**Hand-over after the visit to the kitchenware chain**

The chain wants a Y-shaped vegetable peeler that also cuts julienne strips, for families who don't want two tools in the drawer. They plan on 300,000 a year.

**Use**
- The cook changes between the two jobs in a second, with no loose parts. Either hand can use it.
- It peels carrots, potatoes and tomatoes, and takes the skin off in pieces at least 30 mm wide and no more than 1.2 mm thick.
- The strips are 2.5 to 4 mm wide and 1.5 to 2.5 mm thick, and they come apart by themselves.
- Both jobs work with the handle held anywhere from 10 to 45 degrees above the food.
- It digs the eyes out of potatoes.
- Edges last two years of daily home use without sharpening.

**Grip and size**
- The grip suits a palm 85 mm wide and is 18 to 25 mm thick, as older customers find thin handles painful.
- The whole tool fits a drawer compartment of 190 by 65 mm and weighs at most 80 g.
- It hangs from the chain's rail hooks, which are of 8 mm rod.

**Loads**
- Peeling takes a pull of up to 15 N and julienne up to 35 N, with the hand pressing down at up to 15 N. Nothing may bend for good.
- The joint between head and handle holds a straight pull of 200 N, gripped next to the joint. The hanging point holds 100 N.

**Environment**
- It goes through the dishwasher daily. No water may collect inside.
- Everything meets the food-contact rules (EC 1935/2004).

**Looks**
- Every tool in this family range carries a smiling face. Ours needs one that can be seen from the side and can't wash or wear off.

Processes and suppliers are open.

The designer's answer:

## What the brief turns into

Three load cases size the tool: 35 N of pull on the julienne blade with 15 N of press, 200 N straight out of the handle, and 100 N on the hanging point. The range of handle angles, 35 degrees, rules out a fixed blade, which lies right at only one angle. Both blades must swivel.

Below, x runs forward from the handle's front face, y along the blades, and z from one blade to the other.

## Two jobs on one handle

| Choice | Option | Result |
|---|---|---|
| Layout | A head at each end | An 85 mm grip leaves 52 mm per head in 190 mm; the idle blade sits at the heel of the hand, and the hanging point has no place |
| | Exchangeable blades | Loose parts, which the brief forbids |
| | **Two blades back to back in one fork** | Turn the tool over to change jobs |
| Fork | One strip bent to a U | Needs a separate stem joined at its middle, and must be sprung open 3 mm to take the blades' pins |
| | Wire | Needs separate cheeks to show the faces |
| | **Two bent strips, necks face to face** | One die makes both; they close over the pins |
| Handle | Solid 20 mm bar, 96.5 mm long | 240 g |
| | Open tube | Collects water |
| | **Capped tube, 0.8 mm wall** | About 45 g with its caps |

The pivots are 17.2 mm apart. The serrated blade sweeps a radius of 6.1 mm and the julienne blade 7.7 mm, so they clear each other by at least 2.5 mm in any position, pin play included.

## A blade that finds its own angle

Each blade is an arched strip with a slot in its crown. The bar nearer the handle rides on the food and the other cuts. The bars slope at 45 degrees and the bevel is 30, so the blade tips 15 degrees until the bevel lies on the food. The edges are 3.54 mm apart, which gives a peel of 3.54 × sin 15° = 0.9 mm.

The edge has 34 teeth of 1.1 mm pitch, 37.4 mm in all; their points are there to pierce tomato skin. Both bars of the peeling blade are serrated, so it can be fitted either end first.

A tongue bent in from each cheek stops the blade. It sits 0.8 mm nearer the handle than the pivots, so the blade swings 40.5 degrees for a raised handle and 17.7 the other way. With the 15 degrees of tip, the handle can be raised to about 55. A centred tongue would allow only 43.

## Scoring before slicing

Knives bent up from the 0.6 mm blade itself would push 12 × 0.6 = 7.2 mm of metal through the food and block the sharpening wheel. A separate 0.3 mm comb halves that, and goes on after the blade is sharpened. Its blunt teeth ride on the food 2 mm above the slicing edge. Its knives, at 3.25 mm pitch, score 2.5 mm deep.

## Arms that carry 35 N

Each arm takes 17.5 N at 25.4 mm from its neck. The strip is 9 by 1.5 mm:

17.5 × 25.4 / (9 × 1.5² / 6) = 132 MPa.

With torsion and press I estimate about 180 MPa at the knee. A pull at the end of the edge raises this to about 310 MPa. Annealed 304 yields at 205 MPa, so the strip is quarter-hard, with a yield strength of about 500 MPa. A 1.2 mm strip would reach about 480 MPa.

The pull also tries to part the necks behind the knees. A rivet 8.5 mm behind the knees holds them with about 445 / 8.5 = 52 N, which keeps this load off the weld in the handle.

A loose blade cuts, and plain pins would let a badly spread yoke drop its blades. So each pin carries a 3.5 mm washer outside its 2 mm hole, with the pin's end melted down over it. Heads formed from the pins themselves would need soft tips, and soft 420 rusts more easily.

The cheeks are the faces: mouth and nose are pierced, and the stops' openings are the eyes. Four teeth at the front are the hair and dig out potato eyes.

## A handle that stays dry

The tangs pass through a slot in the front cap, and their stubs are melted down over it from behind. This one weld holds the head and closes the slot. Both caps are 0.08 mm tight in bored seats, between a step and a rolled lip. The rear cap has no hole, as the loop is welded to its face.

## Pieces and processes at 300,000 a year

| Piece | Material | Process | What it asks of the shape |
|---|---|---|---|
| Yoke half (2) | 304, quarter-hard, 1.5 mm | Progressive die | Knee radius of one thickness; symmetric about its length |
| Both blades | 420, 0.6 mm | Stamp soft, harden to 53 HRC, grind, passivate | Bevels open to the wheel; loose pins, as they aren't ground |
| Comb | 420, 0.3 mm | Stamp and fold, harden, grind | Knife edges in one plane |
| Pin washer (4) | 304, 0.6 mm | Stamp | Slot snug on the pin |
| Handle tube | 304 welded tube, 20 × 0.8 mm | Saw, turn, polish, roll the lips | Stock section |
| Front cap | 304, 1.2 mm | Draw, then pierce the slot | Rounded step |
| Rear cap | 304, 0.8 mm | Draw | Plain cup |
| Hanging loop | 304 wire, 2.5 mm | Wire former | One radius |

Only the neck rivet is bought: 2.5 mm, stainless.

## Closing it up

1. Lay the comb on the julienne blade, the knives' heels against the bar's edge, and laser weld four spots.
2. Stand both blades in one yoke half, close the second half over them, set the rivet, push the washers onto the pins from both sides, up to 0.6 mm forks that keep them off the cheeks, melt the pins' ends down over them with the laser and pull the forks out.
3. Slide the front cap over the tangs up to the necks' shoulders and weld it from behind.
4. Weld the loop to the rear cap.
5. Press both caps into the tube, with the loop in line with the yoke, and roll the lips in.

## Check against the brief

The design can't be released until the chain has settled the width of the peel and the slivers and flat faces below are resolved.

| Target | Verdict |
|---|---|
| 190 × 65 mm | Met: 169 × 58 mm, over loop and pins |
| 80 g | Met: 67 g |
| Grip for 85 mm palm, 18 to 25 mm thick | Met: 96.5 mm long, 20 mm thick |
| Quick change, no loose parts, either hand | Met: the tool is just turned over, nothing comes off, and the grip is round |
| Handle at 10 to 45° | Met by the stops: about 0 to 55°; whether the julienne blade still swivels above 30 N of pull is to be tested |
| Peel at least 30 mm wide, at most 1.2 mm thick | Thickness met by geometry: 0.9 mm; width missed on round food and met only on nearly flat food up to about 40 mm wide, as the 37.4 mm edge takes narrower pieces from round food: about 2 × √(70 × 0.9) = 16 mm from a 70 mm potato. Question to the chain: is 30 mm on flat food enough, or do they want a curved edge, which fits only one size of food? Its curve would have to be worked out for that size; the model has a straight edge |
| Strips 2.5 to 4 by 1.5 to 2.5 mm | Met between the knives on flat food: 3.25 by 2 mm. Missed beside the outer knives, where wide food leaves slivers of (37.4 − 35.75) / 2 = 0.8 mm; a pitch of 37.4 / 11 = 3.4 mm would remove them, but isn't in the model yet. Missed too on flat faces wider than about 40 mm, which the edge doesn't reach |
| Strips come apart | To be tested |
| Tomato skin, potato eyes, two years of edge life | To be tested |
| 35 N pull, 15 N pull, 15 N press | Calculated to hold, even with the pull at the end of the edge: 180 × (25.4 + 18.7) / 25.4 = about 310 MPa, which would bend annealed strip (205 MPa) but not the quarter-hard strip (about 500 MPa). To be tested, at the end of the edge too, as the 180 is an estimate; the yoke's tight bends must be tried in this strip. The julienne blade's cutting bar lies at 30° to the pull; spread over the 43 mm slot, this gives 35 × sin 30° × 43 / 8 = 94 Nmm, or about 630 MPa in the 2.5 × 0.6 mm behind teeth and bevel, and 420 at 53 HRC yields above 1,300 MPa |
| 200 N on the head | To be tested; 9 MPa in the tangs (200 / 22.5 mm²) |
| 100 N on the loop | To be tested; 10 MPa at its two ends (100 / 9.8 mm²) |
| 8 mm hook | Met: 10.5 mm wide and 12.5 mm deep inside |
| Dishwasher, no water inside, food contact | Stainless throughout; sealing and migration to be tested |
| Lasting face | Met: cut through the metal |

Weak spots that remain:

- **Shallow scoring.** In the cut the knives reach only 0.5 mm below the slice. More would plough the next layer.
- **Cheeks closing in.** I estimate that they touch the julienne blade from about 30 N of pull, as 0.8 mm of end play is then used up. The nip should be light; if the blade sticks in the test, the end play must grow.
- **Sideways knocks.** About 47 N on one cheek starts to bend its arm: 47 × 35.5 / 3.375 = 494 MPa. Annealed strip would start to bend at about 20 N.
- **Welds on hardened steel.** The comb's spots can crack. They lie on the bar that doesn't cut, get a tempering pulse, and need peel tests on first samples. The pins' melted ends can crack too and shed their washers. They get the same pulse, and have to be tested for their hold and, as the heat spoils the passivation, in the dishwasher.
- **Flat food.** The closed ends of the blades' crowns stand nearer the food than the edges, so flat faces wider than about 40 mm rest on them; on those wider than 50 mm the cheeks touch first. Neither blade cuts there. This stays open: the crowns' ends and the cheeks must be set back behind the edges, unless the chain settles for narrower faces.

design.py (build123d, millimetres) builds the pieces and their assembly, and ends with product, the parts list, where each made piece names the folder of its shop programs. Its other words: bodies: what moves as one, the first standing still; joins: how the copies of a body hold; joints: a tree, each at 0 in the pose drawn; holds_by: the pair that keeps a setting, or hand, or load; stops: copies that meet at the end of a range; order: each copy with the way it comes from, and how far; show: about six seconds of the product at work; set: formed after fitting; yearly: how many are made in a year; spec: the ratings, loads, sizes and flows of such a product.

FILE: design.py
"""Stainless Y peeler with a serrated and a julienne swivel blade. X runs along the handle, Y along the blades."""
from math import acos, atan2, cos, degrees, hypot, radians, sin, sqrt, tan

from build123d import *


# Handle
TUBE_D, HANDLE_L = 20, 96.5
TUBE_WALL = 0.8
SEAT_D = 19  # each seat gives its cap a fit and a shoulder, and thins the lip for rolling
FRONT_ROLL, REAR_ROLL = 50, 70  # degrees by which the lips are rolled in over the caps
RINGS, RING_FIRST, RING_PITCH, RING_R, RING_DEPTH = 3, 23, 3.2, 0.5, 0.1
FRONT_CAP_R, REAR_CAP_R = 2, 1.6
FRONT_CAP_T, FRONT_CAP_H, REAR_CAP_T, REAR_CAP_H = 1.2, 8, 0.8, 6  # the front cap carries the head
CAP_TIGHT = 0.08  # the caps seal in their seats as core plugs do
WIRE_D, LOOP_R, LOOP_OUT = 2.5, 6.5, 15

# Yoke; x = 0 is the face of the front cap
STRIP_T, STRIP_W = 1.5, 9  # quarter-hard strip of this section bears the julienne pull, even at the end of the edge
TIGHT_K = 0.38  # the neutral layer of the tight bends
TANG_W, TANG_STUB, TANG_LEAD, TANG_PLAY = 7.5, 1, 0.5, 0.1  # the stub behind the cap melts down as the weld's filler
NECK_L, NECK_R, ARM_ANGLE, ARM_R = 15, 1.5, 85, 20
RIVET_X, RIVET_D, RIVET_HOLE = 6.5, 2.5, 2.7
PIVOT_X, PIVOT_Z, PIVOT_HOLE = 50.5, 8.6, 2

# Cheek, stamped as a face; its x counts from the pivots
FACE_X, FACE_R, EAR_Z, EAR_R, EAR_BLEND = -2.6, 9.5, 8, 3.5, 3
SCRAPERS, SCRAPER_PITCH, SCRAPER_ROOT, SCRAPER_TIP, SCRAPER_R = 4, 3.1, 5.4, 7, 0.4
SCRAPER_W = 1.5  # the narrowest tooth that a die cuts in this strip
MOUTH_X, MOUTH_W, MOUTH_R, LIP_R, MOUTH_TIP_R = -10.5, 2.5, 6, 15, 0.75
NOSE_X, NOSE_L, NOSE_BASE, NOSE_TOP, NOSE_R = -4.4, 4, 2.6, 1.5, 0.7
EYE_X = -0.8  # the pivots stand ahead of the eyes, not behind them, so that the blades follow a raised handle
EYE_ROOT, EYE_W, EYE_R = 6.1, 3.2, 1.5  # lanced and bent in as the blades' stops: a dimple so narrow and deep splits

# Blades; the origin lies on the pivot axis
BLADE_L, BLADE_T, ARCH_R, BAR_SLOPE, BAR_W, BAR_CORNER = 50, 0.6, 2.5, 45, 4, 1.5
SLOT_L, SLOT_STRAIGHT, PIN_L, PIN_W, PIN_CORNER = 43, 40, 3.8, 1.6, 0.6
END_PLAY = 0.8  # room for the arms to draw together under the cutting pull
# Washers on the pins keep the blades in a spread yoke; their gap to the cheeks exceeds the end play on either side
WASHER_D, WASHER_T, WASHER_GAP = 3.5, 0.6, 0.6
WASHER_SLOT, WASHER_Z = 0.85, -0.07  # the pins are arched, so their middle lies just below the pivot axis
TEETH, TOOTH_PITCH, TOOTH_DEPTH, BEVEL = 34, 1.1, 0.5, 30

# Comb, on the julienne blade's plain leading bar, the carrier
SLICE, SCORE = 2, 0.5  # thickness of the strips, and how much deeper the knives cut
CARRIER_W, CARRIER_CORNER, COMB_L, COMB_W = 5.6, 1, 41.5, 4.2
SPOT_YS, SPOT_X, SPOT_D, SPOT_H = (-16, -6.5, 6.5, 16), 2.7, 1.2, 0.04  # weld dimples, which melt into the carrier
KNIVES, KNIFE_PITCH, KNIFE_BASE = 12, 3.25, 1.2
NOTCH_ROOT, NOTCH_LAND, RELIEF_W = 1.7, 0.2, 0.4  # the zigzag is blunted to leave room for its punch
COMB_T, COMB_R, KNIFE_H = 0.3, 0.45, 1.4

# Worked out from the sizes above
CAP_D, LIP_T = SEAT_D + CAP_TIGHT, (TUBE_D - SEAT_D) / 2
CAP_STEP = (2 * FRONT_CAP_R - FRONT_CAP_T) * (1 - cos(radians(FRONT_ROLL)))
BARREL_FROM = FRONT_CAP_R + (2 * FRONT_CAP_R - FRONT_CAP_T) * sin(radians(FRONT_ROLL))
BARREL_TO = HANDLE_L - REAR_CAP_R
RING_ZS = [RING_FIRST + i * RING_PITCH for i in range(RINGS)]
LOOP_LEG = LOOP_OUT - LOOP_R - WIRE_D / 2
TANG_L = FRONT_CAP_T + TANG_STUB
CHEEK_Y = (BLADE_L + END_PLAY) / 2
CHEEK_H = EAR_Z + EAR_R
WASHER_Y = CHEEK_Y + STRIP_T + WASHER_GAP + WASHER_T / 2
ARM_STRAIGHT = (CHEEK_Y - (NECK_R + STRIP_T + ARM_R) * (1 - cos(radians(ARM_ANGLE)))) / sin(radians(ARM_ANGLE))
ARM_END = NECK_L + (NECK_R + STRIP_T + ARM_R) * sin(radians(ARM_ANGLE)) + ARM_STRAIGHT * cos(radians(ARM_ANGLE))
EYE_BEND = radians(90) * (EYE_R + TIGHT_K * STRIP_T)
ARCH_Z = -ARCH_R - BLADE_T / 2
EDGE_X, EDGE_Z = ARCH_R * sin(radians(BAR_SLOPE)), ARCH_Z + ARCH_R * cos(radians(BAR_SLOPE))
EDGE_L = TEETH * TOOTH_PITCH
# The hollow side of the bar on +x: x runs from the slot to the rim, z through the metal
BAR = Plane(Location((EDGE_X, 0, EDGE_Z), (0, BAR_SLOPE, 0)))

# In the cut a blade tips until its bevel lies flat; the comb's teeth then ride on the food, one slice above the edge
TIP, RAKE = radians(BAR_SLOPE - BEVEL), radians(2 * BAR_SLOPE - BEVEL)
COMB_FROM = (SLICE - 2 * EDGE_X * sin(TIP)) / sin(RAKE)
CARRIER_FROM = COMB_FROM + KNIFE_BASE  # the knives' heels locate the comb against the carrier's edge
KNIFE_REACH = (SLICE + SCORE - KNIFE_H * cos(RAKE)) / sin(RAKE)
KNIFE_HEEL = KNIFE_H / tan(RAKE)
KNIFE_BEVEL_H = COMB_T / tan(radians(BEVEL))
KNIFE_YS = [(i - (KNIVES - 1) / 2) * KNIFE_PITCH for i in range(KNIVES)]
FOLD_Y = COMB_R + COMB_T / 2

# A blade swings until the end of one of its bars meets the side of an eye's tongue; forward is for a raised handle
STOP_DROP = PIVOT_Z - EYE_ROOT + sqrt(EYE_R**2 - (EYE_R - END_PLAY / 2) ** 2)
SWING_FORWARD, SWING_BACK = (degrees(acos(-BAR.origin.dot(BAR.z_dir) / hypot(x, STOP_DROP)) - atan2(x, STOP_DROP)) - BAR_SLOPE
                             for x in (EYE_W / 2 + EYE_X, EYE_W / 2 - EYE_X))
SWING = SWING_FORWARD + SWING_BACK


def cheek_sketch():
    with BuildSketch() as cheek:
        with Locations((FACE_X, 0)):
            Circle(FACE_R)
        with Locations((0, EAR_Z), (0, -EAR_Z)):
            Circle(EAR_R)
        fillet(cheek.vertices().sort_by(lambda v: abs(v.Y))[-4:], EAR_BLEND)
        split(bisect_by=Plane.YZ.offset(SCRAPER_ROOT), keep=Keep.BOTTOM)
        with GridLocations(0, SCRAPER_PITCH, 1, SCRAPERS):
            Rectangle(SCRAPER_TIP, SCRAPER_W, align=(Align.MIN, Align.CENTER))
        fillet([v for v in cheek.vertices() if v.X > SCRAPER_ROOT - 0.5], SCRAPER_R)
        Rectangle(PIVOT_X - ARM_END, STRIP_W, align=(Align.MAX, Align.CENTER))
        fillet(cheek.vertices().group_by(Axis.X)[1], STRIP_T)
    return cheek.sketch


def windows_sketch():
    """Mouth and nose."""
    with BuildSketch() as windows:
        with Locations((MOUTH_X + MOUTH_R, 0)):
            Circle(MOUTH_R)
        with Locations((MOUTH_X + MOUTH_W + LIP_R, 0)):
            Circle(LIP_R, mode=Mode.SUBTRACT)
        fillet(windows.vertices(), MOUTH_TIP_R)
        with Locations((NOSE_X, 0)):
            Polygon((0, -NOSE_BASE / 2), (NOSE_L, -NOSE_TOP / 2), (NOSE_L, NOSE_TOP / 2), (0, NOSE_BASE / 2), align=Align.CENTER)
        fillet(windows.vertices(Select.LAST), NOSE_R)
    return windows.sketch


def eye_sketch():
    """What the upper tongue leaves open."""
    with BuildSketch() as eye:
        with Locations((EYE_X, EYE_ROOT - EYE_BEND)):
            Rectangle(EYE_W, EYE_BEND, align=(Align.CENTER, Align.MIN))
            Circle(EYE_W / 2)
    return eye.sketch


def tang_sketch():
    """Narrower than the neck, whose shoulders stand on the front cap."""
    with BuildSketch() as tang:
        Rectangle(TANG_L, TANG_W, align=(Align.MAX, Align.CENTER))
        chamfer(tang.vertices().group_by(Axis.X)[0], TANG_LEAD)
    return tang.sketch


def make_yoke_half():
    inside = Plane.XZ.offset(-CHEEK_Y).shift_origin((PIVOT_X, CHEEK_Y, 0))
    root = inside.from_local_coords((EYE_X, EYE_ROOT))
    with BuildPart() as tongues:
        # Bend and round tip
        with BuildSketch(Plane(root)):
            Rectangle(EYE_W, STRIP_T, align=(Align.CENTER, Align.MIN))
        revolve(axis=Axis(root - (0, EYE_R, 0), (-1, 0, 0)), revolution_arc=90)
        with BuildSketch(Plane(root - (0, EYE_R, EYE_R))):
            Circle(EYE_W / 2)
            split(bisect_by=Plane.XZ)
        extrude(amount=-STRIP_T)
        mirror(about=Plane.XY)
    with BuildPart() as yoke:
        # Neck, arm and tang
        with BuildSketch():
            with BuildLine():
                neck = Line((0, 0), (NECK_L, 0))
                knee = JernArc(neck @ 1, neck % 1, NECK_R + STRIP_T, ARM_ANGLE)
                shoulder = PolarLine(knee @ 1, ARM_STRAIGHT, ARM_ANGLE)
                JernArc(shoulder @ 1, shoulder % 1, ARM_R, -ARM_ANGLE)
                offset(amount=STRIP_T, side=Side.LEFT)
            make_face()
        extrude(amount=STRIP_W / 2, both=True)
        with BuildSketch(Plane.XZ):
            add(tang_sketch())
        extrude(amount=-STRIP_T)
        with Locations(Location((RIVET_X, 0, 0), (90, 0, 0))):
            Hole(RIVET_HOLE / 2)
        # Cheek
        with BuildSketch(inside):
            add(cheek_sketch())
            add(windows_sketch(), mode=Mode.SUBTRACT)
            add([eye_sketch(), eye_sketch().mirror(Plane.XZ)], mode=Mode.SUBTRACT)
            with Locations((0, PIVOT_Z), (0, -PIVOT_Z)):
                Circle(PIVOT_HOLE / 2, mode=Mode.SUBTRACT)
        extrude(amount=-STRIP_T)
        add(tongues.part)
    return yoke.part


def serration():
    """The cutting edge on a bar, from point to point."""
    return [(i % 2 * TOOTH_DEPTH, (EDGE_L - i * TOOTH_PITCH) / 2) for i in range(2 * TEETH + 1)]


def crown():
    """The arch between a blade's bars, with its pins and slot."""
    with BuildPart() as arch:
        with BuildSketch(Plane(BAR.location * Plane.YZ.location)):
            Rectangle(BLADE_L + 2 * PIN_L, BLADE_T, align=(Align.CENTER, Align.MIN))
        revolve(axis=Axis((0, 0, ARCH_Z), (0, -1, 0)), revolution_arc=2 * BAR_SLOPE)
        with BuildSketch():
            Rectangle(2 * (ARCH_R + BLADE_T), BLADE_L)
            RectangleRounded(PIN_W, BLADE_L + 2 * PIN_L, PIN_CORNER)
            Rectangle(2 * (ARCH_R + BLADE_T), SLOT_STRAIGHT, mode=Mode.SUBTRACT)
            with Locations((0, SLOT_STRAIGHT / 2), (0, -SLOT_STRAIGHT / 2)):
                Ellipse(-ARCH_Z * sin(radians(BAR_SLOPE)), (SLOT_L - SLOT_STRAIGHT) / 2, mode=Mode.SUBTRACT)
        extrude(amount=ARCH_R, both=True, mode=Mode.INTERSECT)
    return arch.part


def plain_bar(width):
    with BuildPart() as bar:
        with BuildSketch() as outline:
            Rectangle(width, BLADE_L, align=(Align.MIN, Align.CENTER))
            fillet(outline.vertices().group_by(Axis.X)[-1], BAR_CORNER)
        extrude(amount=BLADE_T)
    return bar.part


def cutting_bar():
    """Serrated and bevelled."""
    with BuildPart() as bar:
        add(plain_bar(BAR_W))
        with BuildSketch():
            run_out = (EDGE_L + 3 * TOOTH_PITCH) / 2
            Polygon((-3 * TOOTH_DEPTH, run_out), *serration()[1:-1], (-3 * TOOTH_DEPTH, -run_out), align=None)
        extrude(amount=BAR_W, dir=(1, 0, tan(radians(BEVEL))), mode=Mode.SUBTRACT)
    return bar.part


def make_serrated_blade():
    with BuildPart() as blade:
        add(crown())
        with PolarLocations(0, 2):
            add(BAR * cutting_bar())
    return blade.part


def make_julienne_blade():
    with BuildPart() as carrier:
        add(plain_bar(CARRIER_W))
        # The slot is widened for the knives and the strips
        with BuildSketch():
            RectangleRounded(2 * CARRIER_FROM, SLOT_STRAIGHT, CARRIER_CORNER)
        extrude(amount=BLADE_T, mode=Mode.SUBTRACT)
    with BuildPart() as blade:
        add(crown())
        add(BAR * carrier.part)
        add(BAR * cutting_bar(), rotation=(0, 0, 180))
    return blade.part


def comb_notch():
    """What a knife on y = 0 and its relief leave open in the comb."""
    back = KNIFE_BASE + RELIEF_W
    corners = [(0, NOTCH_LAND - KNIFE_PITCH), (back, -NOTCH_ROOT), (back, NOTCH_LAND), (KNIFE_BASE, NOTCH_LAND), (KNIFE_BASE, 0), (0, 0)]
    return [(x, FOLD_Y + y) for x, y in corners]


def knife_outline():
    """A knife above its fold. Its edge is parallel to the comb's face, so a wheel runs right through."""
    return [(KNIFE_BASE, COMB_R), (KNIFE_HEEL, KNIFE_H), (-KNIFE_REACH, KNIFE_H), (KNIFE_H - COMB_R - KNIFE_REACH, COMB_R)]


def make_comb():
    """Flat; x runs from the tips of its teeth to its back, and the knives stand on the carrier's side, +z."""
    with BuildPart() as knife:
        # Fold, blade and bevel
        with BuildSketch(Plane.XZ.offset(-FOLD_Y)):
            Rectangle(KNIFE_BASE, COMB_T, align=(Align.MIN, Align.MAX))
        revolve(axis=Axis((0, FOLD_Y, COMB_R), (-1, 0, 0)), revolution_arc=90)
        with BuildSketch(Plane.XZ):
            Polygon(*knife_outline(), align=None)
        extrude(amount=COMB_T / 2, both=True)
        with BuildSketch(Plane.YZ):
            Polygon((-COMB_T / 2, KNIFE_H - KNIFE_BEVEL_H), (COMB_T / 2, KNIFE_H), (-COMB_T / 2, KNIFE_H), align=None)
        extrude(amount=KNIFE_REACH, both=True, mode=Mode.SUBTRACT)
    with BuildPart() as comb:
        with BuildSketch():
            Rectangle(COMB_W, COMB_L, align=(Align.MIN, Align.CENTER))
            with Locations([(0, y) for y in KNIFE_YS]):
                Polygon(*comb_notch(), align=None, mode=Mode.SUBTRACT)
        extrude(amount=-COMB_T)
        with Locations([(0, y) for y in KNIFE_YS]):
            add(knife.part)
        # Weld dimples
        for side, mode in ((Plane.XY, Mode.ADD), (Plane.XY.offset(-COMB_T), Mode.SUBTRACT)):
            with BuildSketch(side), Locations([(SPOT_X, y) for y in SPOT_YS]):
                Circle(SPOT_D / 2)
            extrude(amount=SPOT_H, taper=45, mode=mode)
    return comb.part


def barrel():
    """The tube between its lips; z runs aft from the face of the front cap."""
    with BuildPart() as tube:
        with BuildSketch(Plane.XZ):
            for start, end, wall in ((BARREL_FROM, BARREL_TO, LIP_T), (FRONT_CAP_H, HANDLE_L - REAR_CAP_H, TUBE_WALL)):
                with Locations((TUBE_D / 2, start)):
                    Rectangle(wall, end - start, align=(Align.MAX, Align.MIN))
            with Locations([(TUBE_D / 2 + RING_R - RING_DEPTH, z) for z in RING_ZS]):
                Circle(RING_R, mode=Mode.SUBTRACT)
        revolve(axis=Axis.Z)
    return tube.part


def make_handle_tube():
    with BuildPart() as tube:
        add(barrel())
        # The lips, as rolled in
        for z, way, radius, roll in ((BARREL_FROM, -1, FRONT_CAP_R, FRONT_ROLL), (BARREL_TO, 1, REAR_CAP_R, REAR_ROLL)):
            with BuildSketch(Plane.XZ):
                with BuildLine():
                    inner = JernArc((SEAT_D / 2, z), (0, way), radius, way * roll)
                    outer = JernArc((TUBE_D / 2, z), (0, way), radius + LIP_T, way * roll)
                    Line(inner @ 0, outer @ 0)
                    Line(inner @ 1, outer @ 1)
                make_face()
            revolve(axis=Axis.Z)
    return tube.part


def front_form(height):
    """The outside of the front cap, its face on z = 0: a crown, the shoulder under the lip, and the skirt."""
    with BuildPart() as form:
        with BuildSketch(Plane.XZ):
            with BuildLine():
                flat = Line((0, 0), (CAP_D / 2 - CAP_STEP - FRONT_CAP_R, 0))
                corner = JernArc(flat @ 1, flat % 1, FRONT_CAP_R, 90)
                cove = JernArc(corner @ 1, corner % 1, FRONT_CAP_R - FRONT_CAP_T, -FRONT_ROLL)
                shoulder = JernArc(cove @ 1, cove % 1, FRONT_CAP_R, FRONT_ROLL)
                Polyline(shoulder @ 1, (CAP_D / 2, height), (0, height), (0, 0))
            make_face()
        revolve(axis=Axis.Z)
    return form.part


def rear_form(height):
    """The outside of the rear cap, its face on z = 0."""
    with BuildPart() as form:
        Cylinder(CAP_D / 2, height, align=(Align.CENTER, Align.CENTER, Align.MIN))
        fillet(form.edges().sort_by(Axis.Z)[0], REAR_CAP_R)
    return form.part


def cup(form, t):
    with BuildPart() as drawn:
        add(form)
        offset(amount=-t, openings=drawn.faces().sort_by(Axis.Z)[-1])
    return drawn.part


def make_front_cap():
    with BuildPart() as cap:
        add(cup(front_form(FRONT_CAP_H), FRONT_CAP_T))
        Box(TANG_W + TANG_PLAY, 2 * STRIP_T + TANG_PLAY, FRONT_CAP_H, mode=Mode.SUBTRACT)
    return cap.part


def make_rear_cap():
    return cup(rear_form(REAR_CAP_H), REAR_CAP_T)


def make_hanging_loop():
    """x = 0 is the face of the rear cap."""
    with BuildPart() as loop:
        with BuildLine():
            leg = Line((0, LOOP_R), (-LOOP_LEG, LOOP_R))
            bow = JernArc(leg @ 1, leg % 1, LOOP_R, 180)
            Line(bow @ 1, (0, -LOOP_R))
        with BuildSketch(Plane(leg @ 0, z_dir=leg % 0)):
            Circle(WIRE_D / 2)
        sweep()
    return loop.part


def make_neck_rivet():
    """A solid round-head rivet as set, from z = 0 down through both necks."""
    head_r, head_h = 1.75 * RIVET_D / 2, 0.6 * RIVET_D
    with BuildPart() as rivet:
        with BuildSketch(Plane.XZ):
            with BuildLine():
                Polyline((0, head_h), (0, -STRIP_T), (RIVET_D / 2, -STRIP_T), (RIVET_D / 2, 0), (head_r, 0))
                TangentArc((0, head_h), (head_r, 0), tangent=(1, 0))
            make_face()
        revolve(axis=Axis.Z)
        mirror(about=Plane.XY.offset(-STRIP_T))
    return rivet.part


def make_pin_washer():
    """Its slot is snug across the pin, whose end melts down over it."""
    with BuildPart() as washer:
        with BuildSketch(Plane.XZ):
            Circle(WASHER_D / 2)
            Rectangle(PIN_W, WASHER_SLOT, mode=Mode.SUBTRACT)
        extrude(amount=WASHER_T / 2, both=True)
    return washer.part


LEAN = degrees(atan2(CHEEK_H - TUBE_D / 2, PIVOT_X + BARREL_TO))
LYING = Location((PIVOT_X, 0, CHEEK_H), (0, -LEAN, 0)) * Location((-PIVOT_X, 0, 0))
UPPER = LYING * Location((PIVOT_X, 0, PIVOT_Z))
LOWER = LYING * Location((PIVOT_X, 0, -PIVOT_Z), (0, 180 - SWING_FORWARD, 0))
LEADING_BAR = LOWER * BAR.location
AFT, OFF_BAR = -Plane(LYING).x_dir, -Plane(LEADING_BAR).z_dir

if __name__ == "__main__":
    yoke_half = make_yoke_half()
    pin_washer = make_pin_washer()
    assembly = Compound(children=[
        LYING * yoke_half,  # Yoke half-1
        LYING * Rotation(180, 0, 0) * yoke_half,  # Yoke half-2
        LYING * Location((RIVET_X, -STRIP_T, 0), (90, 0, 0)) * make_neck_rivet(),  # Neck rivet-1
        UPPER * make_serrated_blade(),  # Serrated blade-1
        LOWER * make_julienne_blade(),  # Julienne blade-1
        LEADING_BAR * Location((COMB_FROM, 0, 0)) * make_comb(),  # Comb-1
        UPPER * Location((0, WASHER_Y, WASHER_Z)) * pin_washer,  # Pin washer-1
        UPPER * Location((0, -WASHER_Y, WASHER_Z)) * pin_washer,  # Pin washer-2
        LOWER * Location((0, WASHER_Y, WASHER_Z)) * pin_washer,  # Pin washer-3
        LOWER * Location((0, -WASHER_Y, WASHER_Z)) * pin_washer,  # Pin washer-4
        LYING * Rotation(0, -90, 0) * make_front_cap(),  # Front cap-1
        LYING * Rotation(0, -90, 0) * make_handle_tube(),  # Handle tube-1
        LYING * Location((-HANDLE_L, 0, 0), (0, 90, 0)) * make_rear_cap(),  # Rear cap-1
        LYING * Location((-HANDLE_L, 0, 0)) * make_hanging_loop(),  # Hanging loop-1
    ])

product = {
    "name": "Y peeler with serrated and julienne blades",
    "yearly": 300000,

    "pieces": {
        "Yoke half": {"folder": "yoke_half", "material": "stainless steel 304, quarter-hard", "finish": "stainless steel"},
        "Serrated blade": {"folder": "serrated_blade", "material": "stainless steel 420", "finish": "polished stainless steel"},
        "Julienne blade": {"folder": "julienne_blade", "material": "stainless steel 420", "finish": "polished stainless steel"},
        "Comb": {"folder": "comb", "material": "stainless steel 420", "finish": "stainless steel"},
        "Pin washer": {"folder": "pin_washer", "material": "stainless steel 304", "finish": "stainless steel"},
        "Handle tube": {"folder": "handle_tube", "material": "stainless steel 304", "finish": "polished stainless steel", "set": True},
        "Front cap": {"folder": "front_cap", "material": "stainless steel 304", "finish": "polished stainless steel"},
        "Rear cap": {"folder": "rear_cap", "material": "stainless steel 304", "finish": "polished stainless steel"},
        "Hanging loop": {"folder": "hanging_loop", "material": "stainless steel 304", "finish": "polished stainless steel"},
        "Neck rivet": {"bought": f"RIVET {RIVET_D}x{2 * STRIP_T:g}", "material": "stainless steel 304", "finish": "polished stainless steel"},
    },
    "bodies": {"frame": ["Handle tube-1"], "peeler": ["Serrated blade-1", "Pin washer-1", "Pin washer-2"],
               "julienne": ["Julienne blade-1", "Comb-1", "Pin washer-3", "Pin washer-4"]},
    "joins": [
        # One weld behind the cap fuses both stubs over the slot and closes the seam between them
        ["Yoke half-1", "Yoke half-2", "weld"],
        ["Yoke half-1", "Front cap-1", "weld"],
        ["Yoke half-2", "Front cap-1", "weld"],
        # The wire's ends are resistance welded onto the cap, which has no holes to leak
        ["Hanging loop-1", "Rear cap-1", "weld"],
        # Once both are sharpened, a laser spot joins them in each dimple, and a weaker pulse tempers it
        ["Comb-1", "Julienne blade-1", "weld"],
        # The laser melts each pin's end down over its washer
        ["Pin washer-1", "Serrated blade-1", "weld"],
        ["Pin washer-2", "Serrated blade-1", "weld"],
        ["Pin washer-3", "Julienne blade-1", "weld"],
        ["Pin washer-4", "Julienne blade-1", "weld"],
        # Each cap is pressed down to its shoulder, and the tube's lip is rolled in over it
        ["Front cap-1", "Handle tube-1", "crimp"],
        ["Rear cap-1", "Handle tube-1", "crimp"],
    ],
    "joints": [
        {"name": "peeler swivel", "type": "hinge", "on": "frame", "moves": "peeler", "at": UPPER.position, "axis": [0, 1, 0],
         "range": [-SWING_BACK, SWING_FORWARD], "holds_by": "load"},
        {"name": "julienne swivel", "type": "hinge", "on": "frame", "moves": "julienne", "at": LOWER.position, "axis": [0, 1, 0],
         "range": [0, SWING], "holds_by": "load"},
    ],
    "stops": [
        *[{"joint": "peeler swivel", "at": at, "between": ["Serrated blade-1", "Yoke half-1"]} for at in (-SWING_BACK, SWING_FORWARD)],
        *[{"joint": "julienne swivel", "at": at, "between": ["Julienne blade-1", "Yoke half-1"]} for at in (0, SWING)],
    ],

    "order": [
        {"group": "julienne", "steps": [
            {"put": ["Julienne blade-1"]},
            {"put": ["Comb-1"], "from": OFF_BAR, "travel": 10},
        ]},
        {"put": ["Yoke half-1"]},
        {"put": ["Serrated blade-1"], "from": [0, -1, 0], "travel": 60},
        {"put": ["@julienne"], "from": [0, -1, 0], "travel": 60},
        {"put": ["Yoke half-2"], "from": [0, -1, 0], "travel": 35},
        {"put": ["Neck rivet-1"], "from": [0, -1, 0], "travel": 35},
        *[{"put": [f"Pin washer-{i}"], "from": [0, side, 0], "travel": 20} for i, side in ((1, 1), (2, -1), (3, 1), (4, -1))],
        {"put": ["Front cap-1"], "from": AFT, "travel": 20},
        {"put": ["Handle tube-1"], "from": AFT, "travel": 20},
        {"group": "tail", "steps": [{"put": ["Rear cap-1"]}, {"put": ["Hanging loop-1"], "from": AFT, "travel": 15}]},
        {"put": ["@tail"], "from": AFT, "travel": 20},
    ],
    "show": [
        {"move": {"peeler swivel": SWING_FORWARD}, "seconds": 0.8},
        {"move": {"peeler swivel": -SWING_BACK}, "seconds": 1.4},
        {"move": {"peeler swivel": 0}, "seconds": 1},
        {"move": {"julienne swivel": SWING}, "seconds": 1.4},
        {"move": {"julienne swivel": 0}, "seconds": 1.4},
    ],
    "spec": {
        "size": [169, 58, 23],
        "grams": 67,
        "loads": [
            {"on": "Julienne blade-1", "newtons": 35, "way": [1, 0, 0]},
            {"on": "Serrated blade-1", "newtons": 15, "way": [1, 0, 0]},
            {"on": "Julienne blade-1", "newtons": 15, "way": [0, 0, 1]},
            {"on": "Neck rivet-1", "newtons": 200, "way": [1, 0, 0]},
            {"on": "Hanging loop-1", "newtons": 100, "way": [-1, 0, 0]},
        ],
    },
}
